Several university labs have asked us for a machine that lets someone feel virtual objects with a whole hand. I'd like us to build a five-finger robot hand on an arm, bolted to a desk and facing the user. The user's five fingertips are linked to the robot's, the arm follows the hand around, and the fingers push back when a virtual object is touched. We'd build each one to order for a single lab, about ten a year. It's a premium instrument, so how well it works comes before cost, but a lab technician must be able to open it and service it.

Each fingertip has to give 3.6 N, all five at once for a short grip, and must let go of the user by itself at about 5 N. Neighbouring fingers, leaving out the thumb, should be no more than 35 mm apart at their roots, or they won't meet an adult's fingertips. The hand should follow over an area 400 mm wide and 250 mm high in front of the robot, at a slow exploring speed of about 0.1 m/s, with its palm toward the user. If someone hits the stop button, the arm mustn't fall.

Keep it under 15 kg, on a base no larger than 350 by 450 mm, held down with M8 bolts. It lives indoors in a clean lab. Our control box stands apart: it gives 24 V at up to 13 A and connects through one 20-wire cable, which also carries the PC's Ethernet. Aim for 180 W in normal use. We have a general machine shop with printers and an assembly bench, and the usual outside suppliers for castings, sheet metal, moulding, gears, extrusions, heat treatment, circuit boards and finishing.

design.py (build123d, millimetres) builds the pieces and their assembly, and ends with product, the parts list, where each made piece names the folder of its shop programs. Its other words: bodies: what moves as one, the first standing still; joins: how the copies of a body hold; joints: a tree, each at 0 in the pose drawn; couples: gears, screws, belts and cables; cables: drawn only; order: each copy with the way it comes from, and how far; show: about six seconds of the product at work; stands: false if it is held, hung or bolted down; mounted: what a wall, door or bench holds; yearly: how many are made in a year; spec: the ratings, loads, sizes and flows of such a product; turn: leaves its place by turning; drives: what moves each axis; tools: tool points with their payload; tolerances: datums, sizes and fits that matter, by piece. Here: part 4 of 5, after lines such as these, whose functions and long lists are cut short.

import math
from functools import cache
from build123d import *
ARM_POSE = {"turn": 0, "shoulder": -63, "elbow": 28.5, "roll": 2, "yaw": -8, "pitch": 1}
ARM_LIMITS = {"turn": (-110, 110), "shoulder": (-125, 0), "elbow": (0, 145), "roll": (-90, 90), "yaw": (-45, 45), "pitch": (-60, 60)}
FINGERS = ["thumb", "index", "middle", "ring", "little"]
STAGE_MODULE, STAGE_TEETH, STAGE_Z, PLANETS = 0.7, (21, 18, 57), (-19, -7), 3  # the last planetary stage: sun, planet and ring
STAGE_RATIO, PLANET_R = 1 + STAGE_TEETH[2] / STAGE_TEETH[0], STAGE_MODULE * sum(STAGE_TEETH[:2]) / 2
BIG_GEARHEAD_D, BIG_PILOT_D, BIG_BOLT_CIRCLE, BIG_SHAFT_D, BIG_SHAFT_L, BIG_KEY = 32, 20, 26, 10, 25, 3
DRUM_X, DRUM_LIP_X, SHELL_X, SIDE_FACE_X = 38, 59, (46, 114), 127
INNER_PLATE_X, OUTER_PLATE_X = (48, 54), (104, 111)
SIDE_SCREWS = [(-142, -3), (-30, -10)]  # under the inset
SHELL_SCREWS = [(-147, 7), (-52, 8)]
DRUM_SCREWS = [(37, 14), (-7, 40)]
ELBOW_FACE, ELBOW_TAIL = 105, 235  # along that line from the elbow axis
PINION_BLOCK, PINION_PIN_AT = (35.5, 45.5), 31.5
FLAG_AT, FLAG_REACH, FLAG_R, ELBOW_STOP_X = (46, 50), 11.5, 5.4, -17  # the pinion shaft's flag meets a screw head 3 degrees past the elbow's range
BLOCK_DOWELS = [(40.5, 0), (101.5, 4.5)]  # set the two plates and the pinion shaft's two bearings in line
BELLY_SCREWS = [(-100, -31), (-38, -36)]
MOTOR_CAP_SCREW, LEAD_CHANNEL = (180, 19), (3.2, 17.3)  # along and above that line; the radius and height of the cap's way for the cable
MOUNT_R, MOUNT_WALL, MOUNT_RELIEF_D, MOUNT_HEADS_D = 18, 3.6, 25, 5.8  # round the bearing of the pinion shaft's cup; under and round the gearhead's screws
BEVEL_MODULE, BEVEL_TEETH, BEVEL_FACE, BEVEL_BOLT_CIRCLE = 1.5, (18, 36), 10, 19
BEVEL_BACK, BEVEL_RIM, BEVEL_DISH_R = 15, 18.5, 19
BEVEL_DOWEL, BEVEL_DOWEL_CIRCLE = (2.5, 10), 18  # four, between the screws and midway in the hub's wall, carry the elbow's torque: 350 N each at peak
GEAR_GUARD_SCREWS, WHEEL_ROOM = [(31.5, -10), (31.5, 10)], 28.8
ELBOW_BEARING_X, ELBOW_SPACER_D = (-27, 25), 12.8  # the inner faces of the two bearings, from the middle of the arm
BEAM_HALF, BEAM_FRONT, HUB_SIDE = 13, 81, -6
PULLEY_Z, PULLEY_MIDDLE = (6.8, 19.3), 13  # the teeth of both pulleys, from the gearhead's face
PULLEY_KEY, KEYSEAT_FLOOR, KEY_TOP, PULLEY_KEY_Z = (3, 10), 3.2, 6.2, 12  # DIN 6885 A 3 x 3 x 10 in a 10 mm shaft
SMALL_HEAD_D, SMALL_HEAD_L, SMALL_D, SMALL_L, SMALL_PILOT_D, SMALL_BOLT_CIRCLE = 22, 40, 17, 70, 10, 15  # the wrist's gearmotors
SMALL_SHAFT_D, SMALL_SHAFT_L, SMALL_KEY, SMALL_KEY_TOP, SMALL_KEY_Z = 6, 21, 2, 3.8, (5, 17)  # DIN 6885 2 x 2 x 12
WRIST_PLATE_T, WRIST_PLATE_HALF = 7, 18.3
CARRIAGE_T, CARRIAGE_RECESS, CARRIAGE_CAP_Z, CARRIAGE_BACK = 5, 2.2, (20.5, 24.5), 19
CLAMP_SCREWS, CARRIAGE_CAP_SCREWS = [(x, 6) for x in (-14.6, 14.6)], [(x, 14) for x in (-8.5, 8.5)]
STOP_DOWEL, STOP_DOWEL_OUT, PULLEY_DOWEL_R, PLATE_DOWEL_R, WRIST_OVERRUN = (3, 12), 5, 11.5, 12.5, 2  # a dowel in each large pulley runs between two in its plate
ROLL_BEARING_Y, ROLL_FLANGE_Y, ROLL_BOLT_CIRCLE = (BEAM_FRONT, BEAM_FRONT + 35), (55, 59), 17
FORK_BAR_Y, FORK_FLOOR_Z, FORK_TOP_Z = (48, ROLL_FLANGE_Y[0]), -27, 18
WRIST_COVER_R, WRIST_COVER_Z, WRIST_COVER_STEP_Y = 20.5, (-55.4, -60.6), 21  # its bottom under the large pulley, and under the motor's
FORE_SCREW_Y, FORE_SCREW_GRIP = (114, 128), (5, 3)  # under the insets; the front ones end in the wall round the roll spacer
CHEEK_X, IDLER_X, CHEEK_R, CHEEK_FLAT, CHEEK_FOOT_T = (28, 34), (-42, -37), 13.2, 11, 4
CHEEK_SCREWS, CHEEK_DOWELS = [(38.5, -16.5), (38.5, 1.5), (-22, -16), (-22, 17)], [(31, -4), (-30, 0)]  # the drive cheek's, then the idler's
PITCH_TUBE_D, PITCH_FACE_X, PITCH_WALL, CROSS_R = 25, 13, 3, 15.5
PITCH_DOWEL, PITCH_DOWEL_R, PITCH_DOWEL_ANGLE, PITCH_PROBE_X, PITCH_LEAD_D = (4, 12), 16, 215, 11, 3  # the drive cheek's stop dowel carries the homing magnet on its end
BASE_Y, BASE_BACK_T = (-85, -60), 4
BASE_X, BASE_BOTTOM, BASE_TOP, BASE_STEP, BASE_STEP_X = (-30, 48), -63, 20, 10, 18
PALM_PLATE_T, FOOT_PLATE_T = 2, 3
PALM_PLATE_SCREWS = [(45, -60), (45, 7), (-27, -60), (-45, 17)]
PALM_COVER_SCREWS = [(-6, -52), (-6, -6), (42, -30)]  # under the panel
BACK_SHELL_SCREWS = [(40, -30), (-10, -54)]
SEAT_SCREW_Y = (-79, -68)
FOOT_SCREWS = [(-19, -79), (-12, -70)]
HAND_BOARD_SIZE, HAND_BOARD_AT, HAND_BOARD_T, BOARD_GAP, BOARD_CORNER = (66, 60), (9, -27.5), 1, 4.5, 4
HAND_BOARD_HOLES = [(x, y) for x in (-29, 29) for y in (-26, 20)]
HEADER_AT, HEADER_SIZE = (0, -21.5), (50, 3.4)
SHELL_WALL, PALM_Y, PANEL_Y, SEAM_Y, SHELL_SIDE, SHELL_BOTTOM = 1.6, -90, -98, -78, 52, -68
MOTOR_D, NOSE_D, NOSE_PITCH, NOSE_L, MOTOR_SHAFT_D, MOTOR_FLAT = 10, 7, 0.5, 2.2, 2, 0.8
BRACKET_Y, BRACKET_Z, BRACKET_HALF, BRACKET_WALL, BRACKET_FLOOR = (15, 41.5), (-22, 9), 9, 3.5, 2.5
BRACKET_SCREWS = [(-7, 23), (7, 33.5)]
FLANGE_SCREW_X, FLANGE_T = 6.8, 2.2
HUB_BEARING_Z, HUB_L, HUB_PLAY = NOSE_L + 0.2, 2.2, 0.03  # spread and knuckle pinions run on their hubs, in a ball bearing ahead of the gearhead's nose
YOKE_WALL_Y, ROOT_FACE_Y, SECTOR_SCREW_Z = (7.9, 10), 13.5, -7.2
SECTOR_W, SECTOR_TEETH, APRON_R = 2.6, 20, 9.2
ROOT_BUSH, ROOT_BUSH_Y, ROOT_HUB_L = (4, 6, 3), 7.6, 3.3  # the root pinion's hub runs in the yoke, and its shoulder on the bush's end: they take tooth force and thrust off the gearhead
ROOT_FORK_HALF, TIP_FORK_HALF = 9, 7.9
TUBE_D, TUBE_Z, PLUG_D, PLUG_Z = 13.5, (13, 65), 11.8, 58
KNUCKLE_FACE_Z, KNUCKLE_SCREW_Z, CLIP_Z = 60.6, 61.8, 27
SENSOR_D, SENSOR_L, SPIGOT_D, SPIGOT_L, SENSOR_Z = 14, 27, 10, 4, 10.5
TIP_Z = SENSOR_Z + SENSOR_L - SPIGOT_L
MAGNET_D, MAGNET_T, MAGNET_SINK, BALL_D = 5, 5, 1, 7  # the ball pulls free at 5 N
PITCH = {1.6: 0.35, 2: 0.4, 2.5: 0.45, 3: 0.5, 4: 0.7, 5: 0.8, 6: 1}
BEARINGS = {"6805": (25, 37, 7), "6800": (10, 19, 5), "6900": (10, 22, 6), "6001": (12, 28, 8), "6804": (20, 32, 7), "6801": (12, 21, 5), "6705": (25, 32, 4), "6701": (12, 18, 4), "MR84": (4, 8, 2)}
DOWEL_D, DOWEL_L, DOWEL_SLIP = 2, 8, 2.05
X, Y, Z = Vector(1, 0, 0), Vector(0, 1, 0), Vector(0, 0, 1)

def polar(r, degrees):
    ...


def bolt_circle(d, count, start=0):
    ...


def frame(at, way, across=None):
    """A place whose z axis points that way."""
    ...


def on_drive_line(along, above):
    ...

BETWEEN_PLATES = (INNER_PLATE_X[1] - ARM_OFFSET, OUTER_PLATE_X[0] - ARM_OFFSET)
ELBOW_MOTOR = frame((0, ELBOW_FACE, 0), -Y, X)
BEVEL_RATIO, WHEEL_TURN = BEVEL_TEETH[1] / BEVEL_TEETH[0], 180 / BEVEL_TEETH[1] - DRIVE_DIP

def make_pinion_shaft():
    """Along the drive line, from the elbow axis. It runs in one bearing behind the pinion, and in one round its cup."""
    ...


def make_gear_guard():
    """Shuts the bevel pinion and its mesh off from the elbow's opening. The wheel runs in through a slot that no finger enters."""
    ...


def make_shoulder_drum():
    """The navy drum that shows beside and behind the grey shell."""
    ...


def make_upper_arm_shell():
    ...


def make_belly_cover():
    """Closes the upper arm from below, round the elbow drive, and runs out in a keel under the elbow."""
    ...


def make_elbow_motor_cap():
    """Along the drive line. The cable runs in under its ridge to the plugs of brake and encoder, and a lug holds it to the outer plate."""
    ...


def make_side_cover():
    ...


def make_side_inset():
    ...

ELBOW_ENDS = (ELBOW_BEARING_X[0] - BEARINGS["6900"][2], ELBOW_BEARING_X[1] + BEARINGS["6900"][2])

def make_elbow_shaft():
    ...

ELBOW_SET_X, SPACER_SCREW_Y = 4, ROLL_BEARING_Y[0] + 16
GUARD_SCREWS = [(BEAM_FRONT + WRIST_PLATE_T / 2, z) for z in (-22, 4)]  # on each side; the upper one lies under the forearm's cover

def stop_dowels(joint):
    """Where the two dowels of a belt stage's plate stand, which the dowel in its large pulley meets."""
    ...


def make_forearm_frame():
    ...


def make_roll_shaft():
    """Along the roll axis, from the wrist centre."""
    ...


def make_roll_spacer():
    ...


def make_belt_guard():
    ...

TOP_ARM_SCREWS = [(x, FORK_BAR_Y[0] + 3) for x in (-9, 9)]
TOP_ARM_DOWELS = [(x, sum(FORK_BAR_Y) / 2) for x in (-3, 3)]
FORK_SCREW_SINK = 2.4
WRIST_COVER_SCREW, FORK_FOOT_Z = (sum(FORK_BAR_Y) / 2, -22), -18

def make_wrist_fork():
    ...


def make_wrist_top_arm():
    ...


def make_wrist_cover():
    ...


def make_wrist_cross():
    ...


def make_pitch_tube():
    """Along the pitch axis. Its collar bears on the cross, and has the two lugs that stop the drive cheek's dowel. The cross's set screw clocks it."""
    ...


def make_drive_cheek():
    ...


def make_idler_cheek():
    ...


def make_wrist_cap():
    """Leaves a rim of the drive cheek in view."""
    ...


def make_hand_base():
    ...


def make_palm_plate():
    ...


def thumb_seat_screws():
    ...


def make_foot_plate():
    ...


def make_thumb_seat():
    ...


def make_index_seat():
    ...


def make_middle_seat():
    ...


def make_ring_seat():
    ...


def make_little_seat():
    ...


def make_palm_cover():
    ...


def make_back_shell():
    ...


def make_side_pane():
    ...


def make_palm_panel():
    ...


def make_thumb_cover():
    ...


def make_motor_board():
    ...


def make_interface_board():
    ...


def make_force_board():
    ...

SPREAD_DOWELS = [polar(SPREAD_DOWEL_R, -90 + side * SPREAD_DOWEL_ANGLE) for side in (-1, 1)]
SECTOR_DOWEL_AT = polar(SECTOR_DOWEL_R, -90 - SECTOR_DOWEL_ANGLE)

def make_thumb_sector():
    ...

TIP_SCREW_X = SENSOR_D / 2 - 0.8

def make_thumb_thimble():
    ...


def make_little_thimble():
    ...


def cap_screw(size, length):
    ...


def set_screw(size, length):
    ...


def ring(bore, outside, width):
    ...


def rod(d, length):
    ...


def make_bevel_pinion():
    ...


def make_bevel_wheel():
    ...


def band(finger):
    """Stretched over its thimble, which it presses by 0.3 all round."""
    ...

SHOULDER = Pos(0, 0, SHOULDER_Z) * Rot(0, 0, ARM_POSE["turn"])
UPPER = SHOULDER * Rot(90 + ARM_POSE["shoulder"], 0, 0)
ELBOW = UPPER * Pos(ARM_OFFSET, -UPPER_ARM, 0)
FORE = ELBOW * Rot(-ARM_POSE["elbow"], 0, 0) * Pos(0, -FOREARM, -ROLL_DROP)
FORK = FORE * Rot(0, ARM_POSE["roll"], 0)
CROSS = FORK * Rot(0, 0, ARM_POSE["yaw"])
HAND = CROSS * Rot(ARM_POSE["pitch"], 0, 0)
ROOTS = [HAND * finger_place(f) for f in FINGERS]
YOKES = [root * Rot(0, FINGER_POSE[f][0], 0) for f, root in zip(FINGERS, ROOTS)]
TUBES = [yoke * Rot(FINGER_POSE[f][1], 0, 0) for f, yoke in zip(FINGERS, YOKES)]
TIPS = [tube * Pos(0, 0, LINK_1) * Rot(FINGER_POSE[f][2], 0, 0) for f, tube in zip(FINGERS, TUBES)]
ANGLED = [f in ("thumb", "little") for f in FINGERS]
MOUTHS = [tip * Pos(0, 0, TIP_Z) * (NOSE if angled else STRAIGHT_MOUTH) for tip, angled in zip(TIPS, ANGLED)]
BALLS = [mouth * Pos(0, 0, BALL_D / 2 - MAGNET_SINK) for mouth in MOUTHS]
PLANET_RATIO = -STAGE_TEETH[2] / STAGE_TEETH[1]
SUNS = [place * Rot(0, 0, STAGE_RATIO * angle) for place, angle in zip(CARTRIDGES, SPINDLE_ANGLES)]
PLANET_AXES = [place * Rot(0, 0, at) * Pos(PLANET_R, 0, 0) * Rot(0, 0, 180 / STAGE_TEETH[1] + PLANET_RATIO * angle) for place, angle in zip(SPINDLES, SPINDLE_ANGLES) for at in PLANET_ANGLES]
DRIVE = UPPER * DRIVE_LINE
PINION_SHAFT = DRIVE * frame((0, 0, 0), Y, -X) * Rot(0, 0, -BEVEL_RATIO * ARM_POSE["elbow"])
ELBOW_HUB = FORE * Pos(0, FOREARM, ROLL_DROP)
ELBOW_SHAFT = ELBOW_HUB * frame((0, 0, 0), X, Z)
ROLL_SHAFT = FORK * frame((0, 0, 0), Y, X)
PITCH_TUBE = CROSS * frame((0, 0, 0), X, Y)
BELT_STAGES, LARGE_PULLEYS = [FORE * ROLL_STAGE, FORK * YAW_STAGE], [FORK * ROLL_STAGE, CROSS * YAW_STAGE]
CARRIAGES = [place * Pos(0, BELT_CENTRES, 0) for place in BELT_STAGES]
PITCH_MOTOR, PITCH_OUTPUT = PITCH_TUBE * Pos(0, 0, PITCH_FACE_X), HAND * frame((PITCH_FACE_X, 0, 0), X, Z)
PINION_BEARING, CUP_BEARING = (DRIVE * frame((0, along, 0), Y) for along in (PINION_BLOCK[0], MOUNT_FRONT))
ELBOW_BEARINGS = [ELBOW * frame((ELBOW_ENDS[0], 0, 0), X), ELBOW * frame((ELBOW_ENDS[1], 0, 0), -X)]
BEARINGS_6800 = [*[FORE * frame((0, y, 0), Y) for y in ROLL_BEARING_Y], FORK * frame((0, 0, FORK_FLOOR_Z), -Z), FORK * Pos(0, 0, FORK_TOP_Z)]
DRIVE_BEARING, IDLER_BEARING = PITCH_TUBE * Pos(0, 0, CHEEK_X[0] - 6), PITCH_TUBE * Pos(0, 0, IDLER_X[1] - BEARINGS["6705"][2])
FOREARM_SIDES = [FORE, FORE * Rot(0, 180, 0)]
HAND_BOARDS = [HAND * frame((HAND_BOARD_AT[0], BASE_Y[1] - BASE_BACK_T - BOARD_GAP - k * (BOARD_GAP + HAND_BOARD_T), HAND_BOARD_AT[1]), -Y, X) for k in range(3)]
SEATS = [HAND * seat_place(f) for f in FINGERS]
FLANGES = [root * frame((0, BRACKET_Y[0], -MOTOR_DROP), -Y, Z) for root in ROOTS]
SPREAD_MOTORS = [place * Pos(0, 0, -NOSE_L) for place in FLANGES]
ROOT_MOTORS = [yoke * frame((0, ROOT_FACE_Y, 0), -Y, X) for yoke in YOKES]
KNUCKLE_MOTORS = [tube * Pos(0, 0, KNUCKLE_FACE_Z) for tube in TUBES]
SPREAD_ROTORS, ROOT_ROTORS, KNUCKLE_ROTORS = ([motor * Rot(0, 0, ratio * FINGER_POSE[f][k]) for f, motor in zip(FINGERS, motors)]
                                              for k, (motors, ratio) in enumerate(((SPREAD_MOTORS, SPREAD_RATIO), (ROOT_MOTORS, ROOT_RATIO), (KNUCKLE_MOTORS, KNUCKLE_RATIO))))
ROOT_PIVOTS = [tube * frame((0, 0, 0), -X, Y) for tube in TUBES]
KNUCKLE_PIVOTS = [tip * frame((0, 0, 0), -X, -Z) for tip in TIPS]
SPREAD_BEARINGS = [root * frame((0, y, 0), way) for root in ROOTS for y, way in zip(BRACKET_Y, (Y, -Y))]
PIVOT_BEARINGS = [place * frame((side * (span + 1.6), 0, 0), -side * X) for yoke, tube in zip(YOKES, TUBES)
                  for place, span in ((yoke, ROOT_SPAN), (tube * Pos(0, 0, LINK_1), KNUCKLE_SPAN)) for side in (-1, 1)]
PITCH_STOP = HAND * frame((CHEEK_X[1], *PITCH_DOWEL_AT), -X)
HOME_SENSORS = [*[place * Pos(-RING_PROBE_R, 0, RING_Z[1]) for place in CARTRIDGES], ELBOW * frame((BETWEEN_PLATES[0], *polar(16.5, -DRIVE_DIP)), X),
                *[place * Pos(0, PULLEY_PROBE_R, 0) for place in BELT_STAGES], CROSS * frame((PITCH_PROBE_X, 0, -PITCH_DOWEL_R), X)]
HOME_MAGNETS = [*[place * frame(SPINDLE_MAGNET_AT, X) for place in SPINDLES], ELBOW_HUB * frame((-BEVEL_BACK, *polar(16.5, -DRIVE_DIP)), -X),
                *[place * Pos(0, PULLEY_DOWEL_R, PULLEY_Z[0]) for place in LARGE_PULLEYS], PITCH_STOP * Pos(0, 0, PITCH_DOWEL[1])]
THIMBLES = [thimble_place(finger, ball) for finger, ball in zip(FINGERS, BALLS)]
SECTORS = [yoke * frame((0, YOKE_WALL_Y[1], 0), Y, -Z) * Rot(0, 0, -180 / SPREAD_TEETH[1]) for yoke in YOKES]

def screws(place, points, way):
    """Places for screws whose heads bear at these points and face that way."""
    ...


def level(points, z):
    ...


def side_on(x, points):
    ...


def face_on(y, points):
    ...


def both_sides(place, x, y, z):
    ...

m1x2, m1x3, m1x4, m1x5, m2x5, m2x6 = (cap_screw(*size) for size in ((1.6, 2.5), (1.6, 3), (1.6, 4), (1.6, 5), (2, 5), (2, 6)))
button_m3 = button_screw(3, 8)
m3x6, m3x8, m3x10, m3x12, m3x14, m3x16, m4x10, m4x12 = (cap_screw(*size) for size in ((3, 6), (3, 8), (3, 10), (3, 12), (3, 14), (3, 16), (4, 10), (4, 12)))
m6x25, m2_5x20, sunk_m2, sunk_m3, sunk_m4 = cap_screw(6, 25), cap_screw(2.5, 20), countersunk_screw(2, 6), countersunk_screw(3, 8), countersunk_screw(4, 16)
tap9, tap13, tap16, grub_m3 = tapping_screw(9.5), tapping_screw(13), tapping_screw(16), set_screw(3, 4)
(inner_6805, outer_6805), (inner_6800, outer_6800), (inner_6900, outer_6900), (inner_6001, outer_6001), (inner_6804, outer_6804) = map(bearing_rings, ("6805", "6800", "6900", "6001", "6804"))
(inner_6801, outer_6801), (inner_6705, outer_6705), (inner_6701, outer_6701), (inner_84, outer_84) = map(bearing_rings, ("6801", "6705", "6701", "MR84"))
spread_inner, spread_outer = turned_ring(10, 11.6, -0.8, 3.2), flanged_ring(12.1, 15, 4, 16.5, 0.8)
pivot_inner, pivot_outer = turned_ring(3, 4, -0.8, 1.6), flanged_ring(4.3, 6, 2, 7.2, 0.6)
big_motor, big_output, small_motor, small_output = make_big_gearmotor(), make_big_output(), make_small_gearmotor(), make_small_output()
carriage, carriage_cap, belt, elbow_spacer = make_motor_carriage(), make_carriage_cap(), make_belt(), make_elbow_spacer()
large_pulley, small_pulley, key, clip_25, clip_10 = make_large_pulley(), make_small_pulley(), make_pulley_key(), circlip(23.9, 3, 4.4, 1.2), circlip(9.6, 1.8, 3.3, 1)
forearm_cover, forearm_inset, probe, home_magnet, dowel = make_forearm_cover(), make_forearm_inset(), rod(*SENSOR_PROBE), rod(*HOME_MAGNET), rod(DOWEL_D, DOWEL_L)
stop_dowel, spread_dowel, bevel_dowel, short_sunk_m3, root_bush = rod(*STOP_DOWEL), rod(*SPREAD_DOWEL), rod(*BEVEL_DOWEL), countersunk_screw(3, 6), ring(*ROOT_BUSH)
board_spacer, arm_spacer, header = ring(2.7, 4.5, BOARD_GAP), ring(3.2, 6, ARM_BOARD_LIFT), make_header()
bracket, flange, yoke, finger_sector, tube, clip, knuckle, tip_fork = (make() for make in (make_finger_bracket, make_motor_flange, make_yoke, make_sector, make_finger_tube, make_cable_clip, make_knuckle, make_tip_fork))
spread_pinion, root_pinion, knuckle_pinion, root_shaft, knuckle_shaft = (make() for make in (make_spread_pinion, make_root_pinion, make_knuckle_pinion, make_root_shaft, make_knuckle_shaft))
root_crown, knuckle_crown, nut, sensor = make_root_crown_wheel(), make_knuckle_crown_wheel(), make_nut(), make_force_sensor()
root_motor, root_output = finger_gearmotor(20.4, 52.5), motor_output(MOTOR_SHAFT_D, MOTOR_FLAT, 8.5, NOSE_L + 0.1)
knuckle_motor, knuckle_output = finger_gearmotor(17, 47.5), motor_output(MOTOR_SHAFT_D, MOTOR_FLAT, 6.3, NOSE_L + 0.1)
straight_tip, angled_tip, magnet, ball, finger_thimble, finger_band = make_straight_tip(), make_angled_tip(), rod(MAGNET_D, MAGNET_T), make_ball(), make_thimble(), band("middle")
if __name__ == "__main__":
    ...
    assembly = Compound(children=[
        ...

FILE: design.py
        *[DRIVE * frame((x - DOWEL_L / 2, *at), X) * dowel for x in BETWEEN_PLATES for at in BLOCK_DOWELS],  # Plate dowel
        DRIVE * ELBOW_MOTOR * big_motor,  # Elbow gearmotor-1
        PINION_SHAFT * frame((0, 0, ELBOW_FACE), -Z, X) * big_output,  # Elbow gearmotor shaft-1
        *[p * m3x10 for p in screws(DRIVE * ELBOW_MOTOR, level(bolt_circle(BIG_BOLT_CIRCLE, 6), MOUNT_WALL), Z)],  # Elbow gearhead screw
        CUP_BEARING * outer_6804,  # Cup bearing outer-1
        CUP_BEARING * inner_6804,  # Cup bearing inner-1
        PINION_SHAFT * make_pinion_shaft(),  # Pinion shaft-1
        PINION_SHAFT * make_bevel_pinion(),  # Bevel pinion-1
        PINION_SHAFT * frame((-9, 0, PINION_PIN_AT), X) * ring(2.4, 4, 18),  # Pinion pin-1
        DRIVE * frame((ELBOW_STOP_X, PINION_BLOCK[1], 0), Y) * cap_screw(4, 6),  # Elbow stop screw-1
        PINION_BEARING * outer_6001,  # Pinion bearing outer-1
        PINION_BEARING * inner_6001,  # Pinion bearing inner-1
        DRIVE * make_gear_guard(),  # Gear guard-1
        *[p * tap9 for p in screws(UPPER, side_on(INNER_PLATE_X[0] + 3.2, [on_drive_line(*at) for at in GEAR_GUARD_SCREWS]), -X)],  # Gear guard screw
        *[p * outer_6900 for p in ELBOW_BEARINGS],  # Elbow bearing outer
        *[p * inner_6900 for p in ELBOW_BEARINGS],  # Elbow bearing inner
        *[ELBOW_SHAFT * Pos(0, 0, x) * elbow_spacer for x in (ELBOW_BEARING_X[0], BEAM_HALF)],  # Elbow spacer
        *[p * outer_6800 for p in BEARINGS_6800],  # Arm bearing outer
        *[p * inner_6800 for p in BEARINGS_6800],  # Arm bearing inner
        UPPER * make_upper_arm_shell(),  # Upper arm shell-1
        *[p * m3x6 for p in screws(UPPER, side_on(SHELL_X[0], SHELL_SCREWS), -X)],  # Shell screw
        UPPER * make_shoulder_drum(),  # Shoulder drum-1
        *[p * m3x8 for p in screws(UPPER, side_on(DRUM_X + 7, DRUM_SCREWS), -X)],  # Drum screw
        UPPER * make_belly_cover(),  # Belly cover-1
        *[p * tap13 for p in screws(UPPER, side_on(OUTER_PLATE_X[1], BELLY_SCREWS), X)],  # Belly screw
        DRIVE * make_elbow_motor_cap(),  # Elbow motor cap-1
        UPPER * frame((OUTER_PLATE_X[1], *on_drive_line(*MOTOR_CAP_SCREW)), X) * tap13,  # Motor cap screw-1
        UPPER * make_side_cover(),  # Side cover-1
        *[p * m3x8 for p in screws(UPPER, side_on(OUTER_PLATE_X[1] + 3, SIDE_SCREWS), X)],  # Side cover screw
        UPPER * make_side_inset(),  # Side inset-1
        FORE * make_forearm_frame(),  # Forearm frame-1
        ELBOW_HUB * frame((0, 0, 0), -X, (0, *polar(1, WHEEL_TURN))) * make_bevel_wheel(),  # Bevel wheel-1
        *[p * m3x14 for p in screws(ELBOW_HUB, side_on(-BEVEL_BACK, bolt_circle(BEVEL_BOLT_CIRCLE, 4, 45)), -X)],  # Bevel screw
        *[p * bevel_dowel for p in screws(ELBOW_HUB, side_on(HUB_SIDE - BEVEL_DOWEL[1] / 2, bolt_circle(BEVEL_DOWEL_CIRCLE, 4)), X)],  # Bevel dowel
        ELBOW_SHAFT * make_elbow_shaft(),  # Elbow shaft-1
        ELBOW_HUB * Pos(ELBOW_SET_X, 0, 12.3) * set_screw(4, 8),  # Elbow set screw-1
        *[p * clip_10 for p in (ELBOW_SHAFT * Pos(0, 0, ELBOW_ENDS[0] - 1), ROLL_SHAFT * Pos(0, 0, ROLL_BEARING_Y[1] + BEARINGS["6800"][2]))],  # Shaft circlip
        FORE * make_belt_guard(),  # Belt guard-1
        *[p * m3x8 for at in GUARD_SCREWS for p in both_sides(FORE, WRIST_PLATE_HALF + 3, *at)],  # Guard screw
        *[p * forearm_cover for p in FOREARM_SIDES],  # Forearm cover
        *[p * m3x8 for side in FOREARM_SIDES for p in screws(side, [(BEAM_HALF + grip, y, 0) for y, grip in zip(FORE_SCREW_Y, FORE_SCREW_GRIP)], X)],  # Forearm cover screw
        *[p * forearm_inset for p in FOREARM_SIDES],  # Forearm inset
        CARRIAGES[0] * small_motor,  # Roll gearmotor-1
        CARRIAGES[0] * small_output,  # Roll gearmotor shaft-1
        *[p * small_motor for p in (CARRIAGES[1], PITCH_MOTOR)],  # Wrist gearmotor
        *[p * small_output for p in (CARRIAGES[1], PITCH_OUTPUT)],  # Wrist gearmotor shaft
        *[p * carriage for p in CARRIAGES],  # Motor carriage
        *[p * m2x6 for motor in CARRIAGES for p in screws(motor, level(bolt_circle(SMALL_BOLT_CIRCLE, 6), CARRIAGE_T - CARRIAGE_RECESS), Z)],  # Wrist motor screw
        *[p * m2x6 for p in screws(PITCH_MOTOR, level(bolt_circle(SMALL_BOLT_CIRCLE, 6), PITCH_WALL), Z)],  # Pitch motor screw
        *[p * carriage_cap for p in CARRIAGES],  # Carriage cap
        *[p * button_m3 for motor in CARRIAGES for p in screws(motor, level(CARRIAGE_CAP_SCREWS, CARRIAGE_CAP_Z[1] - 1.8), Z)],  # Carriage cap screw
        *[p * Pos(0, 0, CARRIAGE_CAP_Z[0]) * outer_6701 for p in CARRIAGES],  # Pulley bearing outer
        *[p * Pos(0, 0, CARRIAGE_CAP_Z[0]) * inner_6701 for p in CARRIAGES],  # Pulley bearing inner
        *[p * m3x12 for motor in CARRIAGES for p in screws(motor, level(CLAMP_SCREWS, -WRIST_PLATE_T), -Z)],  # Carriage screw
        *[p * small_pulley for p in CARRIAGES],  # Small pulley
        *[p * large_pulley for p in LARGE_PULLEYS],  # Large pulley
        *[p * key for p in LARGE_PULLEYS],  # Pulley key
        *[p * frame((side * (tip + 4), 0, PULLEY_MIDDLE), side * X) * grub_m3 for places, tip, side in ((CARRIAGES, SMALL_KEY_TOP, 1), (LARGE_PULLEYS, KEY_TOP, -1)) for p in places],  # Pulley set screw
        *[p * Pos(0, -PULLEY_DOWEL_R, PULLEY_Z[0] - STOP_DOWEL_OUT) * stop_dowel for p in LARGE_PULLEYS],  # Pulley dowel
        *[p * Pos(x, y, -WRIST_PLATE_T) * stop_dowel for p, joint in zip(BELT_STAGES, ("roll", "yaw")) for x, y in stop_dowels(joint)],  # Stop dowel
        BELT_STAGES[0] * belt,  # Roll belt-1
        BELT_STAGES[1] * belt,  # Yaw belt-1
        ROLL_SHAFT * make_roll_shaft(),  # Roll shaft-1
        FORE * frame((0, ROLL_BEARING_Y[0] + BEARINGS["6800"][2], 0), Y) * make_roll_spacer(),  # Roll spacer-1
        FORE * Pos(0, SPACER_SCREW_Y, 12.47) * set_screw(3, 3),  # Spacer set screw-1
        FORK * make_wrist_fork(),  # Wrist fork-1
        *[p * m3x8 for p in screws(FORK, face_on(FORK_BAR_Y[0] + FORK_SCREW_SINK, bolt_circle(ROLL_BOLT_CIRCLE, 4, 45)), -Y)],  # Fork screw
        *[FORK * Pos(x, y, FORK_TOP_Z - DOWEL_L / 2) * dowel for x, y in TOP_ARM_DOWELS],  # Top arm dowel
        FORK * make_wrist_top_arm(),  # Wrist top arm-1
        *[p * m3x10 for p in screws(FORK, level(TOP_ARM_SCREWS, FORK_TOP_Z + 5.5), Z)],  # Top arm screw
        FORK * make_wrist_cover(),  # Wrist cover-1
        *[p * button_m3 for p in both_sides(FORK, WRIST_COVER_R, *WRIST_COVER_SCREW)],  # Wrist cover screw
        CROSS * make_wrist_cross(),  # Wrist cross-1
        PITCH_TUBE * make_pitch_tube(),  # Pitch tube-1
        CROSS * frame((0, -CROSS_R + 0.1, 0), -Y) * grub_m3,  # Tube set screw-1
        DRIVE_BEARING * outer_6801,  # Pitch bearing outer-1
        DRIVE_BEARING * inner_6801,  # Pitch bearing inner-1
        IDLER_BEARING * outer_6705,  # Idler bearing outer-1
        IDLER_BEARING * inner_6705,  # Idler bearing inner-1
        HAND * make_drive_cheek(),  # Drive cheek-1
        HAND * frame((sum(CHEEK_X) / 2, 0, -SMALL_SHAFT_D / 2 - 10), -Z) * set_screw(3, 10),  # Cheek set screw-1
        PITCH_STOP * rod(*PITCH_DOWEL),  # Pitch dowel-1
        HAND * make_idler_cheek(),  # Idler cheek-1
        HAND * make_wrist_cap(),  # Wrist cap-1
        *[p * probe for p in HOME_SENSORS],  # Home sensor
        *[p * home_magnet for p in HOME_MAGNETS],  # Home magnet
        HAND * make_hand_base(),  # Hand base-1
        *[p * m3x8 for p in screws(HAND, face_on(BASE_Y[1] + CHEEK_FOOT_T, CHEEK_SCREWS), Y)],  # Cheek screw
        *[p * dowel for p in screws(HAND, face_on(BASE_Y[1] - DOWEL_L / 2, CHEEK_DOWELS), Y)],  # Cheek dowel
        HAND * make_foot_plate(),  # Foot plate-1
        *[p * short_sunk_m3 for p in screws(HAND, level(FOOT_SCREWS, BASE_BOTTOM - FOOT_PLATE_T), -Z)],  # Foot screw
        *[p * sunk_m3 for p in screws(HAND, level(thumb_seat_screws(), BASE_BOTTOM - FOOT_PLATE_T), -Z)],  # Thumb seat screw
        SEATS[0] * make_thumb_seat(),  # Thumb seat-1
        SEATS[1] * make_index_seat(),  # Index seat-1
        SEATS[2] * make_middle_seat(),  # Middle seat-1
        SEATS[3] * make_ring_seat(),  # Ring seat-1
        SEATS[4] * make_little_seat(),  # Little seat-1
        *[p * m3x8 for place in SEATS[1:] for p in screws(place, [(0, y, 3) for y in SEAT_SCREW_Y], Z)],  # Seat screw
        *[place * Pos(x, y, -BOARD_GAP) * board_spacer for place in HAND_BOARDS for x, y in HAND_BOARD_HOLES],  # Board spacer
        HAND_BOARDS[0] * make_motor_board(),  # Motor board-1
        *[place * Pos(*HEADER_AT, HAND_BOARD_T) * header for place in HAND_BOARDS[:2]],  # Board header
        HAND_BOARDS[1] * make_interface_board(),  # Interface board-1
        HAND_BOARDS[2] * make_force_board(),  # Force board-1
        *[p * m2_5x20 for p in screws(HAND_BOARDS[2], level(HAND_BOARD_HOLES, HAND_BOARD_T), Z)],  # Board screw
        HAND * make_palm_plate(),  # Palm plate-1
        *[p * sunk_m2 for p in screws(HAND, face_on(BASE_Y[0] - PALM_PLATE_T, PALM_PLATE_SCREWS), -Y)],  # Palm plate screw
        HAND * make_back_shell(),  # Back shell-1
        *[p * m3x6 for p in screws(HAND, face_on(BASE_Y[1] + 3, BACK_SHELL_SCREWS), Y)],  # Back shell screw
        HAND * make_side_pane(),  # Side pane-1
        ROOTS[0] * make_thumb_cover(),  # Thumb cover-1
        HAND * make_palm_cover(),  # Palm cover-1
        *[p * m2x5 for p in screws(HAND, face_on(PALM_Y, PALM_COVER_SCREWS), -Y)],  # Palm cover screw

        HAND * make_palm_panel(),  # Palm panel-1
        *[p * bracket for p in ROOTS],  # Finger bracket
        *[p * m2x6 for root in ROOTS for p in screws(root, level(BRACKET_SCREWS, BRACKET_Z[0] + BRACKET_FLOOR), Z)],  # Bracket screw
        *[p * spread_dowel for root in ROOTS for p in screws(root, face_on(YOKE_WALL_Y[1] + SECTOR_W + 0.2, SPREAD_DOWELS), Y)],  # Spread dowel
        *[p * spread_outer for p in SPREAD_BEARINGS],  # Spread bearing outer
        *[p * spread_inner for p in SPREAD_BEARINGS],  # Spread bearing inner
        *[p * Rot(0, 0, 90) * flange for p in FLANGES],  # Motor flange
        *[p * m1x5 for place in FLANGES for p in screws(place, [(0, side * FLANGE_SCREW_X, FLANGE_T) for side in (-1, 1)], Z)],  # Flange screw
        *[p * Pos(0, 0, HUB_BEARING_Z) * outer_84 for p in SPREAD_MOTORS + KNUCKLE_MOTORS],  # Hub bearing outer
        *[p * Pos(0, 0, HUB_BEARING_Z) * inner_84 for p in SPREAD_ROTORS + KNUCKLE_ROTORS],  # Hub bearing inner
        *[p * root_motor for p in SPREAD_MOTORS + ROOT_MOTORS],  # Root gearmotor
        *[p * root_output for p in SPREAD_ROTORS + ROOT_ROTORS],  # Root gearmotor shaft
        *[p * Pos(0, 0, HUB_BEARING_Z + HUB_L) * spread_pinion for p in SPREAD_ROTORS],  # Spread pinion
        *[p * yoke for p in YOKES],  # Yoke
        SECTORS[0] * make_thumb_sector(),  # Thumb sector-1
        *[p * finger_sector for p in SECTORS[1:]],  # Sector
        *[p * frame((0, ROOT_BUSH_Y, 0), Y) * root_bush for p in YOKES],  # Root bush
        *[p * frame((0, YOKE_WALL_Y[0], SECTOR_SCREW_Z), -Y) * m1x4 for p in YOKES],  # Sector screw
        *[p * spread_dowel for place in YOKES for p in screws(place, face_on(YOKE_WALL_Y[0], [SECTOR_DOWEL_AT]), Y)],  # Sector dowel
        *[p * Pos(0, 0, ROOT_FACE_Y) * root_pinion for p in ROOT_ROTORS],  # Root pinion
        *[p * pivot_outer for p in PIVOT_BEARINGS],  # Pivot bearing outer
        *[p * pivot_inner for p in PIVOT_BEARINGS],  # Pivot bearing inner
        *[p * root_crown for p in ROOT_PIVOTS],  # Root crown wheel
        *[p * root_shaft for p in ROOT_PIVOTS],  # Root shaft
        *[p * Pos(0, 0, half) * nut for places, half in ((ROOT_PIVOTS, ROOT_FORK_HALF), (KNUCKLE_PIVOTS, TIP_FORK_HALF)) for p in places],  # Shaft nut
        *[p * tube for p in TUBES],  # Finger tube
        *[p * Pos(0, 0, CLIP_Z) * clip for p in TUBES],  # Cable clip
        *[p * m1x2 for place in TUBES for p in both_sides(place, TUBE_D / 2 + 1, 0, CLIP_Z)],  # Clip screw
        *[p * knuckle for p in TUBES],  # Knuckle
        *[p * frame((TUBE_D / 2, 0, KNUCKLE_SCREW_Z), X) * m1x3 for p in TUBES],  # Knuckle screw
        *[p * knuckle_motor for p in KNUCKLE_MOTORS],  # Knuckle gearmotor
        *[p * knuckle_output for p in KNUCKLE_ROTORS],  # Knuckle gearmotor shaft
        *[p * Pos(0, 0, HUB_BEARING_Z + HUB_L) * knuckle_pinion for p in KNUCKLE_ROTORS],  # Knuckle pinion
        *[p * knuckle_crown for p in KNUCKLE_PIVOTS],  # Knuckle crown wheel
        *[p * knuckle_shaft for p in KNUCKLE_PIVOTS],  # Knuckle shaft
        *[p * tip_fork for p in TIPS],  # Tip fork
        *[p * Pos(0, 0, SENSOR_Z) * sensor for p in TIPS],  # Force sensor
        *[p * m1x5 for place in TIPS for p in both_sides(place, TIP_FORK_HALF, 0, SENSOR_Z + SPIGOT_L / 2)],  # Sensor screw
        *[p * Pos(0, 0, TIP_Z) * straight_tip for p, angled in zip(TIPS, ANGLED) if not angled],  # Straight tip
        *[p * Pos(0, 0, TIP_Z) * angled_tip for p, angled in zip(TIPS, ANGLED) if angled],  # Angled tip
        *[p * m1x4 for place in TIPS for p in both_sides(place, TIP_SCREW_X, 0, TIP_Z + SPIGOT_L / 2)],  # Tip screw
        *[p * Pos(0, 0, -MAGNET_T - MAGNET_SINK) * magnet for p in MOUTHS],  # Tip magnet
        *[p * ball for p in BALLS],  # Thimble ball
        THIMBLES[0] * make_thumb_thimble(),  # Thumb thimble-1
        *[p * finger_thimble for p in THIMBLES[1:4]],  # Thimble
        THIMBLES[4] * make_little_thimble(),  # Little thimble-1
        THIMBLES[0] * band("thumb"),  # Thumb band-1
        *[p * finger_band for p in THIMBLES[1:4]],  # Thimble band
        THIMBLES[4] * band("little"),  # Little band-1
    ])


# ================================================================ the product
def one(name, *numbers):
    return [f"{name}-{n}" for n in numbers or (1,)]


def many(name, count, group=0):
    """The copies of one group, where each group has that many."""
    return one(name, *range(group * count + 1, (group + 1) * count + 1))


def firsts(*names):
    return [f"{name}-1" for name in names]


def towards(place, way):
    return [round(v, 6) for v in (place * Pos(Vector(way))).position - place.position]


def spot(place, *at):
    return [round(v, 3) for v in (place * Pos(*at)).position]


def made(name, material, finish, **more):
    return {name: {"folder": name.lower().replace(" ", "_"), "material": material, "finish": finish, **more}}


def thread(male, d, pitch, start, end):
    return {"male": male, "d": d, "pitch": pitch, "from": list(start), "to": list(end)}


def unit(title, fixed, moving, grams, threads, finish="black paint"):
    return {fixed: {"bought": title, "grams": grams[0], "finish": finish, "material": "steel", "threads": threads}, moving: {"bought": title, "grams": grams[1], "finish": "steel", "material": "steel"}}


ALUMINIUM, STRONG_ALUMINIUM, STAINLESS, GEAR_STEEL, CASE_STEEL, NYLON = "aluminium 6061-T6", "aluminium 7075-T6", "stainless steel 303", "alloy steel 42CrMo4", "case-hardening steel 16MnCr5", "PA12"
GREY, DARK, BLACK, NAVY, PLAIN, ANODISED = "#77767a paint", "#45423f paint", "#1c1c1e paint", "#1f2144 paint", "aluminium", "black anodised"
MADE = [
    (ALUMINIUM, DARK, ["Base plate"]),
    (ALUMINIUM, GREY, ["Post", "Wrist top arm", "Idler cheek"]),
    (STRONG_ALUMINIUM, GREY, ["Drive cheek"]),
    (ALUMINIUM, PLAIN, ["Cartridge housing", "Cartridge spacer", "Motor plate", "Shoulder bracket", "Inner plate", "Outer plate", "Elbow motor mount", "Plate tie", "Roll spacer", "Elbow spacer",
                        "Thumb seat", "Index seat", "Middle seat", "Ring seat", "Little seat"]),
    (ALUMINIUM, ANODISED, ["Pinion block", "Forearm frame", "Wrist fork", "Motor carriage", "Carriage cap", "Pitch tube", "Hand base", "Palm plate", "Foot plate", "Finger bracket", "Cable clip", "Straight tip", "Angled tip"]),
    (STRONG_ALUMINIUM, ANODISED, ["Wrist cross", "Motor flange", "Yoke", "Finger tube", "Knuckle", "Tip fork"]),
    (GEAR_STEEL, "steel", ["Spindle", "Turn ring gear", "Shoulder ring gear", "Planet", "Sun shaft", "Pinion shaft", "Spread pinion", "Knuckle pinion", "Sector", "Thumb sector", "Root shaft", "Knuckle shaft",
                           "Knuckle crown wheel"]),
    (CASE_STEEL, "steel", ["Root pinion", "Root crown wheel"]),
    (STAINLESS, "stainless steel", ["Elbow shaft", "Roll shaft"]),
    (NYLON, GREY, ["Cable duct", "Shoulder saddle", "Upper arm shell", "Side cover", "Belt guard", "Forearm cover", "Wrist cover", "Back shell", "Thumb cover"]),
    (NYLON, DARK, ["Base housing", "Housing lid", "Palm cover"]),
    (NYLON, BLACK, ["Shoulder barrel", "Belly cover", "Elbow motor cap", "Gear guard", "Side pane"]),
    (NYLON, NAVY, ["Shoulder cap", "Shoulder drum", "Side inset", "Forearm inset", "Wrist cap", "Palm panel"]),
    (NYLON, "#efe6c4 plastic", ["Thumb thimble", "Thimble", "Little thimble"]),
    ("FR4", "green plastic", ["Arm board", "Motor board", "Interface board", "Force board"]),
]
STANDARD = {
    "ISO4762 M1.6x2.5": ["Clip screw"], "ISO4762 M1.6x3": ["Knuckle screw"], "ISO4762 M1.6x4": ["Sector screw", "Tip screw"], "ISO4762 M1.6x5": ["Flange screw", "Sensor screw"],
    "ISO4762 M2x5": ["Palm cover screw"], "ISO4762 M2x6": ["Wrist motor screw", "Pitch motor screw", "Bracket screw"], "ISO4762 M2.5x20": ["Board screw"],
    "ISO4762 M3x6": ["Shell screw", "Back shell screw"],
    "ISO4762 M3x8": ["Duct screw", "Barrel screw", "Plate screw", "Drum screw", "Side cover screw", "Guard screw", "Forearm cover screw", "Fork screw", "Cheek screw", "Seat screw"],
    "ISO4762 M3x10": ["Gearhead screw", "Elbow gearhead screw", "Motor plate screw", "Top arm screw"], "ISO4762 M3x12": ["Cartridge screw", "Carriage screw"], "ISO4762 M3x14": ["Bevel screw"],
    "ISO4762 M3x16": ["Arm board screw"], "ISO4762 M4x6": ["Elbow stop screw"], "ISO4762 M4x10": ["Turn flange screw"], "ISO4762 M4x12": ["Shoulder flange screw"], "ISO4762 M6x25": ["Post screw"],
    "ISO10642 M2x6": ["Palm plate screw"], "ISO10642 M3x6": ["Foot screw"], "ISO10642 M3x8": ["Thumb seat screw"], "ISO10642 M4x16": ["Post head screw"], "ISO4032 M2": ["Shaft nut"],
    "ISO7380 M3x8": ["Carriage cap screw", "Wrist cover screw"],
    "ISO2338 2x6": ["Spread dowel", "Sector dowel"], "ISO2338 2x8": ["Plate dowel", "Top arm dowel", "Cheek dowel"], "ISO2338 2x12": ["Cartridge dowel"], "ISO2338 4x12": ["Pitch dowel"],
    "ISO4026 M3x3": ["Spacer set screw"], "ISO4026 M3x4": ["Pulley set screw", "Tube set screw"], "ISO4026 M3x10": ["Cheek set screw"], "ISO4026 M4x8": ["Elbow set screw"],
    "TAPPING 2.9x9.5": ["Saddle screw", "Cap screw", "Gear guard screw"], "TAPPING 2.9x13": ["Belly screw", "Motor cap screw", "Lid screw"], "TAPPING 2.9x16": ["Housing screw"],
    "BEARING 6805": ["Spindle bearing outer", "Spindle bearing inner"], "BEARING 6800": ["Arm bearing outer", "Arm bearing inner"], "BEARING 6801": ["Pitch bearing outer", "Pitch bearing inner"],
    "BEARING 6900": ["Elbow bearing outer", "Elbow bearing inner"], "BEARING 6001": ["Pinion bearing outer", "Pinion bearing inner"], "BEARING 6804": ["Cup bearing outer", "Cup bearing inner"],
    "MAGNET 3x4": ["Home magnet"],
}
BIG_THREADS = [thread(False, 3, PITCH[3], (x, y, 0), (x, y, -7)) for x, y in bolt_circle(BIG_BOLT_CIRCLE, 6)]
NOSE_THREAD = [thread(True, NOSE_D, NOSE_PITCH, (0, 0, 0), (0, 0, NOSE_L))]
pieces = {name: entry for material, finish, names in MADE for piece in names for name, entry in made(piece, material, finish).items()}
pieces |= {name: {"bought": title} for title, names in STANDARD.items() for name in names}
for axis in ("Shoulder", "Elbow"):
    pieces |= unit("brushless motor 24 V 40 W with Hall sensors, 32 mm high-torque planetary gearhead 246:1 (12 N m, 14 N m briefly), encoder and power-off brake (0.03 N m or more)",
                   f"{axis} gearmotor", f"{axis} gearmotor shaft", (400, 25), BIG_THREADS)
for axis, ratio in (("Roll", 850), ("Wrist", 1621)):
    pieces |= unit(f"DC motor 24 V 4 W, 17 mm, with 22 mm needle-bearing planetary gearhead {ratio}:1 (4.3 N m, 5.3 N m briefly) and encoder", f"{axis} gearmotor", f"{axis} gearmotor shaft", (115, 7),
                   [thread(False, 2, PITCH[2], (x, y, 0), (x, y, -4)) for x, y in bolt_circle(SMALL_BOLT_CIRCLE, 6)])
pieces |= unit("DC motor 12 V 1.5 W, 10 mm, 1.54 mNm, with gearhead 256:1 and encoder", "Root gearmotor", "Root gearmotor shaft", (19, 0.3), NOSE_THREAD, "steel")
pieces |= unit("DC motor 12 V 1.5 W, 10 mm, 1.54 mNm, with gearhead 64:1 and encoder", "Knuckle gearmotor", "Knuckle gearmotor shaft", (18, 0.3), NOSE_THREAD, "steel")
pieces |= unit("ball bearing 6705, 25 x 32 x 4", "Idler bearing outer", "Idler bearing inner", (4.4, 2.7), [], "steel")
pieces |= unit("ball bearing 6701, 12 x 18 x 4", "Pulley bearing outer", "Pulley bearing inner", (2, 1.1), [], "steel")
pieces |= unit("ball bearing MR84, open, 4 x 8 x 2", "Hub bearing outer", "Hub bearing inner", (0.27, 0.12), [], "steel")
pieces |= {name: {"bought": f"silicone rubber band, 7 wide, {d} across", "material": "silicone", "finish": "#efe6c4 plastic", "grams": grams}
           for name, d, grams in (("Thumb band", 20, 0.5), ("Thimble band", 16, 0.4), ("Little band", 13, 0.3))}
pieces |= unit("flanged ball bearing F6700, 10 x 15 x 4", "Spread bearing outer", "Spread bearing inner", (1.4, 0.7), [], "steel")
pieces |= unit("flanged ball bearing MF63, 3 x 6 x 2, extended inner ring", "Pivot bearing outer", "Pivot bearing inner", (0.2, 0.1), [], "steel")
pieces |= {
    "Tip magnet": {"bought": "neodymium disc magnet N52, 5 x 5", "material": "neodymium magnet", "finish": "nickel", "grams": 0.74},
    "Thimble ball": {"bought": "bearing steel ball, 7 mm", "material": "steel", "finish": "steel", "grams": 1.4},
    "Force sensor": {"bought": "three-axis strain-gauge force sensor 5 N, 14 x 27", "grams": 12.8, "finish": BLACK, "material": "aluminium",
                     "threads": [thread(False, 1.6, PITCH[1.6], (side * SPIGOT_D / 2, 0, z), (side * 1.5, 0, z)) for z in (SPIGOT_L / 2, SENSOR_L - SPIGOT_L / 2) for side in (-1, 1)]},
    "Bevel pinion": {"bought": "stock bevel gear with hardened teeth, module 1.5, 18 teeth, face 10, bore 10, soft hub with a pin hole", "material": "steel", "finish": "blackened steel", "grams": 41},
    "Pinion pin": {"bought": "slotted spring pin ISO 8752 4 x 18", "material": "spring steel", "finish": "blackened steel", "grams": 1.1},
    "Skirt pin": {"bought": "slotted spring pin ISO 8752 4 x 6", "material": "spring steel", "finish": "blackened steel", "grams": 0.4},
    "Planet pin": {"bought": "hardened dowel pin ISO 8734 5 x 22", "material": "steel", "finish": "steel", "grams": 3.4},
    "Post dowel": {"bought": "hardened dowel pin with a pulling thread, ISO 8735 6 x 16", "material": "steel", "finish": "steel", "grams": 3},
    "Bevel dowel": {"bought": "hardened dowel pin ISO 8734 2.5 x 10", "material": "steel", "finish": "steel", "grams": 0.4},
    "Planet bush": {"bought": "PTFE-lined plain bush 5 x 7 x 10", "material": "phosphor bronze", "finish": "bronze", "grams": 1.4},
    "Root bush": {"bought": "PTFE-lined plain bush 4 x 6 x 3", "material": "phosphor bronze", "finish": "bronze", "grams": 0.38},
    **{name: {"bought": "hardened dowel pin ISO 8734 3 x 12", "material": "steel", "finish": "steel", "grams": 0.7} for name in ("Pulley dowel", "Stop dowel")},
    "Pulley key": {"bought": "parallel key DIN 6885 A 3 x 3 x 10", "material": "steel", "finish": "steel", "grams": 0.7},
    "Bevel wheel": {"bought": "stock bevel gear with hardened teeth, module 1.5, 36 teeth, face 10, bore 10, soft hub with four bolt holes and four blind dowel holes", "material": "steel", "finish": "blackened steel", "grams": 101},
    "Small pulley": {"bought": "5GT timing pulley, 5 mm pitch, 14 teeth, for a 12 mm belt, two flanges, hub 12, bore 6 with keyway", "material": "aluminium", "finish": PLAIN, "grams": 11,
                     "threads": [thread(False, 3, PITCH[3], (SMALL_KEY_TOP + 0.2, 0, PULLEY_MIDDLE), (8.4, 0, PULLEY_MIDDLE))]},
    "Large pulley": {"bought": "5GT timing pulley, 5 mm pitch, 21 teeth, for a 12 mm belt, bore 10 with keyway, two pin holes", "material": "aluminium", "finish": PLAIN, "grams": 23,
                     "threads": [thread(False, 3, PITCH[3], (-KEY_TOP - 0.2, 0, PULLEY_MIDDLE), (-14, 0, PULLEY_MIDDLE))]},
    **{name: {"bought": "5GT high-torque timing belt, 5 mm pitch, 160 x 12", "material": "rubber", "finish": "black rubber", "grams": 7.5} for name in ("Roll belt", "Yaw belt")},
    "Spindle circlip": {"bought": "circlip DIN 471 25 x 1.2", "material": "spring steel", "finish": "blackened steel", "grams": 1.9, "flexible": True},
    "Shaft circlip": {"bought": "circlip DIN 471 10 x 1", "material": "spring steel", "finish": "blackened steel", "grams": 0.4, "flexible": True},
    "Home sensor": {"bought": "Hall homing sensor 5 V, 4 x 6", "material": "plastic", "finish": "black plastic", "grams": 0.3},
    "Board header": {"bought": "board-to-board connector pair, 2 x 40 contacts, 1.27 mm pitch, 1 A, 4.5 mm stack", "material": "brass", "finish": "black plastic", "grams": 1.6},
    "Board spacer": {"bought": "round spacer 2.7 x 4.5 x 4.5", "material": "aluminium", "finish": PLAIN, "grams": 0.12},
    "Arm board spacer": {"bought": "round spacer 3.2 x 6 x 8", "material": "aluminium", "finish": PLAIN, "grams": 0.45},
    "Inlet socket": {"bought": "keyed circular panel socket, 20 pins, M20 x 1", "material": "brass", "finish": "nickel", "grams": 22, "threads": [thread(True, 20, 1, (0, 0, 0), (0, 0, -12))]},
    "Inlet nut": {"bought": "ring nut M20 x 1", "material": "brass", "finish": "nickel", "grams": 5, "threads": [thread(False, 20, 1, (0, 0, 0), (0, 0, 3))]},
}


RING_GEARS = firsts("Turn ring gear", "Shoulder ring gear")


def cartridge_copies(k):
    """What stands still in a bearing cartridge, and what turns with its spindle."""
    still = one("Cartridge housing", k + 1) + one("Cartridge spacer", k + 1) + many("Spindle bearing outer", 2, k) + one("Shoulder gearmotor", k + 1) + many("Gearhead screw", 6, k) + one("Home sensor", k + 1)
    turning = one("Spindle", k + 1) + one("Spindle circlip", k + 1) + many("Planet pin", PLANETS, k) + many("Spindle bearing inner", 2, k) + one("Home magnet", k + 1)
    return still + [RING_GEARS[k]] + many("Skirt pin", 3, k), turning


def belt_copies(k):
    """What stands still in a belt stage, what turns with its motor, and what turns with its axis."""
    still = one("Motor carriage", k + 1) + one("Carriage cap", k + 1) + one("Pulley bearing outer", k + 1) + many("Wrist motor screw", 6, k) + many("Carriage cap screw", 2, k) + many("Carriage screw", 2, k)
    return (still + many("Stop dowel", 2, k) + one("Home sensor", k + 4), one("Small pulley", k + 1) + one("Pulley set screw", k + 1) + one("Pulley bearing inner", k + 1),
            one("Large pulley", k + 1) + one("Pulley key", k + 1) + one("Pulley set screw", k + 3) + one("Pulley dowel", k + 1) + one("Home magnet", k + 4))


# Medium thread lock goes on every screw, set screw and nut that sits in metal, and on the threaded noses of the finger gearmotors. The planetary stages are packed with grease,
# and the teeth of the bevel pair and of the fingers' gears are brushed with a tacky EP grease.
bodies = {
    "stand": firsts("Base plate"),
    "shoulder": cartridge_copies(0)[1] + cartridge_copies(1)[0] + firsts("Shoulder bracket", "Shoulder barrel", "Shoulder cap") + many("Turn flange screw", 6) + many("Cartridge screw", 4)
    + many("Cartridge dowel", 4) + many("Barrel screw", 2) + many("Shoulder saddle", 2) + many("Saddle screw", 2) + many("Cap screw", 2),
    "upper arm": cartridge_copies(1)[1] + firsts("Inner plate", "Outer plate", "Pinion block", "Elbow motor mount", "Plate tie", "Elbow gearmotor", "Upper arm shell", "Shoulder drum", "Belly cover",
                                                 "Elbow motor cap", "Motor cap screw", "Side cover", "Side inset", "Pinion bearing outer", "Cup bearing outer", "Elbow stop screw", "Gear guard")
    + many("Shoulder flange screw", 6) + many("Plate screw", 10) + many("Plate dowel", 4) + many("Elbow gearhead screw", 6) + many("Elbow bearing outer", 2) + many("Shell screw", 2) + many("Drum screw", 2)
    + many("Belly screw", 2) + many("Side cover screw", 2) + many("Gear guard screw", 2) + one("Home sensor", 3),
    "elbow rotor": firsts("Elbow gearmotor shaft", "Pinion shaft", "Bevel pinion", "Pinion pin", "Pinion bearing inner", "Cup bearing inner"),
    "forearm": firsts("Forearm frame", "Bevel wheel", "Elbow shaft", "Elbow set screw", "Shaft circlip", "Belt guard", "Roll gearmotor", "Roll belt", "Roll spacer", "Spacer set screw")
    + many("Bevel screw", 4) + many("Bevel dowel", 4) + many("Elbow bearing inner", 2) + many("Elbow spacer", 2) + one("Arm bearing outer", 1, 2) + many("Guard screw", 4) + many("Forearm cover", 2)
    + many("Forearm cover screw", 4) + many("Forearm inset", 2) + one("Home magnet", 3) + belt_copies(0)[0],
    "roll rotor": firsts("Roll gearmotor shaft") + belt_copies(0)[1],
    "fork": firsts("Roll shaft", "Wrist fork", "Wrist top arm", "Wrist cover", "Yaw belt", "Wrist gearmotor") + one("Shaft circlip", 2) + one("Arm bearing inner", 1, 2)
    + one("Arm bearing outer", 3, 4) + many("Fork screw", 4) + many("Top arm dowel", 2) + many("Top arm screw", 2) + many("Wrist cover screw", 2) + belt_copies(0)[2] + belt_copies(1)[0],
    "yaw rotor": firsts("Wrist gearmotor shaft") + belt_copies(1)[1],
    "cross": firsts("Wrist cross", "Pitch tube", "Tube set screw", "Pitch bearing outer", "Idler bearing inner") + one("Arm bearing inner", 3, 4) + belt_copies(1)[2]
    + one("Wrist gearmotor", 2) + many("Pitch motor screw", 6) + one("Home sensor", 6),
    "hand": firsts("Hand base", "Drive cheek", "Idler cheek", "Cheek set screw", "Pitch dowel", "Wrist cap", "Pitch bearing inner", "Idler bearing outer", "Foot plate", "Motor board", "Interface board",
                   "Force board", "Palm plate", "Back shell", "Side pane", "Thumb cover", "Palm cover", "Palm panel", *[f"{f.title()} seat" for f in FINGERS])
    + one("Wrist gearmotor shaft", 2) + one("Home magnet", 6) + many("Cheek screw", 4) + many("Cheek dowel", 2) + many("Foot screw", 2) + many("Thumb seat screw", 2) + many("Seat screw", 8)
    + many("Board spacer", 12) + many("Board header", 2) + many("Board screw", 4)
    + many("Palm plate screw", 4) + many("Back shell screw", 2) + many("Palm cover screw", 3) + many("Finger bracket", 5) + many("Bracket screw", 10) + many("Spread bearing outer", 10)
    + many("Spread dowel", 10) + many("Motor flange", 5) + many("Flange screw", 10) + many("Hub bearing outer", 5) + many("Root gearmotor", 5),
}


def hinge(name, on, moves, place, way, limits=None, angle=0):
    return {"name": name, "type": "hinge", "on": on, "moves": moves, "at": spot(place, 0, 0, 0), "axis": towards(place, way)} | ({"range": [v - angle for v in limits]} if limits else {})


def drive(joint, case, number, rated, peak, speed, **more):
    return {"joint": joint, "by": [f"{case}-{number}", f"{case} shaft-{number}"], "rated": rated, "peak": peak, "speed": speed, **more}


def put(copies, place, way, travel):
    return {"put": copies, "from": towards(place, way), "travel": travel}


def join(kind, *pairs):
    return [[a, b, kind] for a, b in pairs]


def bearing(name, *numbers):
    return one(f"{name} bearing outer", *numbers) + one(f"{name} bearing inner", *numbers)


ARM_CHAIN = [("turn", "stand", "shoulder", SHOULDER, Z), ("shoulder", "shoulder", "upper arm", UPPER, X), ("elbow", "upper arm", "forearm", ELBOW, -X),
             ("roll", "forearm", "fork", FORK, Y), ("yaw", "fork", "cross", CROSS, Z), ("pitch", "cross", "hand", HAND, X)]
joints = [hinge(*link, ARM_LIMITS[link[0]], ARM_POSE[link[0]]) for link in ARM_CHAIN] + [
    hinge("elbow rotor", "upper arm", "elbow rotor", PINION_SHAFT, Z), hinge("roll rotor", "forearm", "roll rotor", CARRIAGES[0], -Z), hinge("yaw rotor", "fork", "yaw rotor", CARRIAGES[1], -Z)]
joints[1]["after"] = {"elbow": 60}  # the upper arm hangs straight down only with the elbow bent
couples = [
    {"follows": "elbow rotor", "drive": "elbow", "ratio": -BEVEL_RATIO, "between": firsts("Bevel pinion", "Bevel wheel")},
    {"follows": "roll rotor", "drive": "roll", "between": firsts("Small pulley", "Large pulley"), "belt": "Roll belt-1"},
    {"follows": "yaw rotor", "drive": "yaw", "between": ["Small pulley-2", "Large pulley-2"], "belt": "Yaw belt-1"},
]
for k, (joint, fixed, carrier, _, _) in enumerate(ARM_CHAIN[:2]):
    bodies[f"{joint} rotor"] = one("Shoulder gearmotor shaft", k + 1) + one("Sun shaft", k + 1)
    joints.append(hinge(f"{joint} rotor", fixed, f"{joint} rotor", SUNS[k], Z))
    couples.append({"follows": f"{joint} rotor", "drive": joint, "ratio": STAGE_RATIO, "between": one("Sun shaft", k + 1) + one("Planet", PLANETS * k + 1), "planet": True})
    for n in range(PLANETS * k + 1, PLANETS * (k + 1) + 1):
        bodies[f"planet {n}"] = one("Planet", n) + one("Planet bush", n)
        joints.append(hinge(f"planet {n}", carrier, f"planet {n}", PLANET_AXES[n - 1], Z))
        couples.append({"follows": f"planet {n}", "drive": joint, "ratio": PLANET_RATIO, "between": one("Planet", n) + [RING_GEARS[k]], "planet": True})
# Rated torque is the motor's nominal torque times the ratio, less the losses; the controllers hold each motor's mean current to its drive's peak.
# At the joint's rated and peak torque, its gearhead gives, in N m:
#   turn and shoulder, 246 x 26/7: 3.9 and 5.8      elbow, 246 x 2: 4.3 and 6.4      roll, 850 x 1.5: 1.6 and 3.5      yaw, 1621 x 1.5: 3.1 and 3.5      pitch, 1621: 3.2 and 5
# A knuckle, 64 x 2.2, keeps 73% in its gearhead and 92% in its face gear: 0.145 N m at 0.176 A, and 0.2 at 0.25 A.
drives = [
    drive("turn", "Shoulder gearmotor", 1, 13.9, 20.8, 47, brake=True), drive("shoulder", "Shoulder gearmotor", 2, 13.9, 20.8, 47, brake=True), drive("elbow", "Elbow gearmotor", 1, 8.3, 12.5, 86, brake=True),
    drive("roll", "Roll gearmotor", 1, 2.3, 5, 35), drive("yaw", "Wrist gearmotor", 1, 4.4, 5, 20), drive("pitch", "Wrist gearmotor", 2, 3.2, 5, 30),
]
joins = join("glue", ("Side inset-1", "Side cover-1"), *zip(many("Forearm inset", 2), many("Forearm cover", 2)), ("Palm panel-1", "Palm cover-1"))
joins += join("glue", ("Wrist cap-1", "Drive cheek-1"), ("Side pane-1", "Back shell-1"), ("Thumb cover-1", "Finger bracket-1"),
              *zip(many("Home sensor", 6), RING_GEARS + firsts("Inner plate", "Forearm frame", "Wrist fork", "Wrist cross")),
              *zip(many("Home magnet", 6), many("Spindle", 2) + one("Bevel wheel") + many("Large pulley", 2) + one("Pitch dowel")))
# Retaining compound, of the grade that lets go when warmed; on the gearheads' shafts it takes up the key's play and shares its load.
joins += join("glue", *zip(many("Shoulder gearmotor shaft", 2), many("Sun shaft", 2)), ("Elbow gearmotor shaft-1", "Pinion shaft-1"), ("Wrist gearmotor shaft-2", "Drive cheek-1"),
              *zip(RING_GEARS, many("Cartridge housing", 2)), ("Pitch tube-1", "Wrist cross-1"), ("Pitch bearing inner-1", "Drive cheek-1"), *zip(one("Arm bearing inner", 3, 4), one("Wrist cross", 1, 1)),
              ("Cup bearing inner-1", "Pinion shaft-1"))
joins += join("press", *zip(many("Spindle bearing inner", 4), one("Spindle", 1, 1, 2, 2)), *zip(many("Planet pin", 6), one("Spindle", 1, 1, 1, 2, 2, 2)), *zip(many("Planet bush", 6), many("Planet", 6)),
              *zip(many("Skirt pin", 6), RING_GEARS[:1] * 3 + RING_GEARS[1:] * 3), ("Pinion pin-1", "Pinion shaft-1"), *zip(many("Elbow bearing outer", 2), firsts("Inner plate", "Outer plate")),
              *zip(many("Arm bearing outer", 4), firsts("Forearm frame", "Forearm frame", "Wrist fork", "Wrist top arm")), ("Pinion bearing outer-1", "Pinion block-1"), ("Cup bearing outer-1", "Elbow motor mount-1"),
              ("Pitch bearing outer-1", "Pitch tube-1"), ("Idler bearing outer-1", "Idler cheek-1"), ("Idler bearing inner-1", "Pitch tube-1"), *zip(many("Top arm dowel", 2), one("Wrist fork", 1, 1)),
              *zip(many("Plate dowel", 4), firsts("Pinion block", "Elbow motor mount") * 2), *zip(many("Bevel dowel", 4), one("Forearm frame") * 4),
              *zip(many("Pulley bearing outer", 2), many("Carriage cap", 2)), *zip(many("Pulley dowel", 2), many("Large pulley", 2)), ("Pitch dowel-1", "Drive cheek-1"),
              *zip(many("Stop dowel", 4), firsts("Forearm frame", "Forearm frame", "Wrist fork", "Wrist fork")), *zip(many("Cheek dowel", 2), firsts("Drive cheek", "Idler cheek")))
joins += join("press", *[(dowel, piece) for dowels, hosts in ((many("Post dowel", 2), ("Post-1", "Cartridge housing-1")), (many("Cartridge dowel", 4), ("Shoulder bracket-1", "Cartridge housing-2")))
                         for dowel in dowels for piece in hosts])
joins += join("solder", *zip(many("Board header", 2), firsts("Motor board", "Interface board")))
joins += join("snap", *zip(many("Spindle circlip", 2), many("Spindle", 2)), *zip(many("Shaft circlip", 2), firsts("Elbow shaft", "Roll shaft")))
finger_groups, finger_tips = [], []
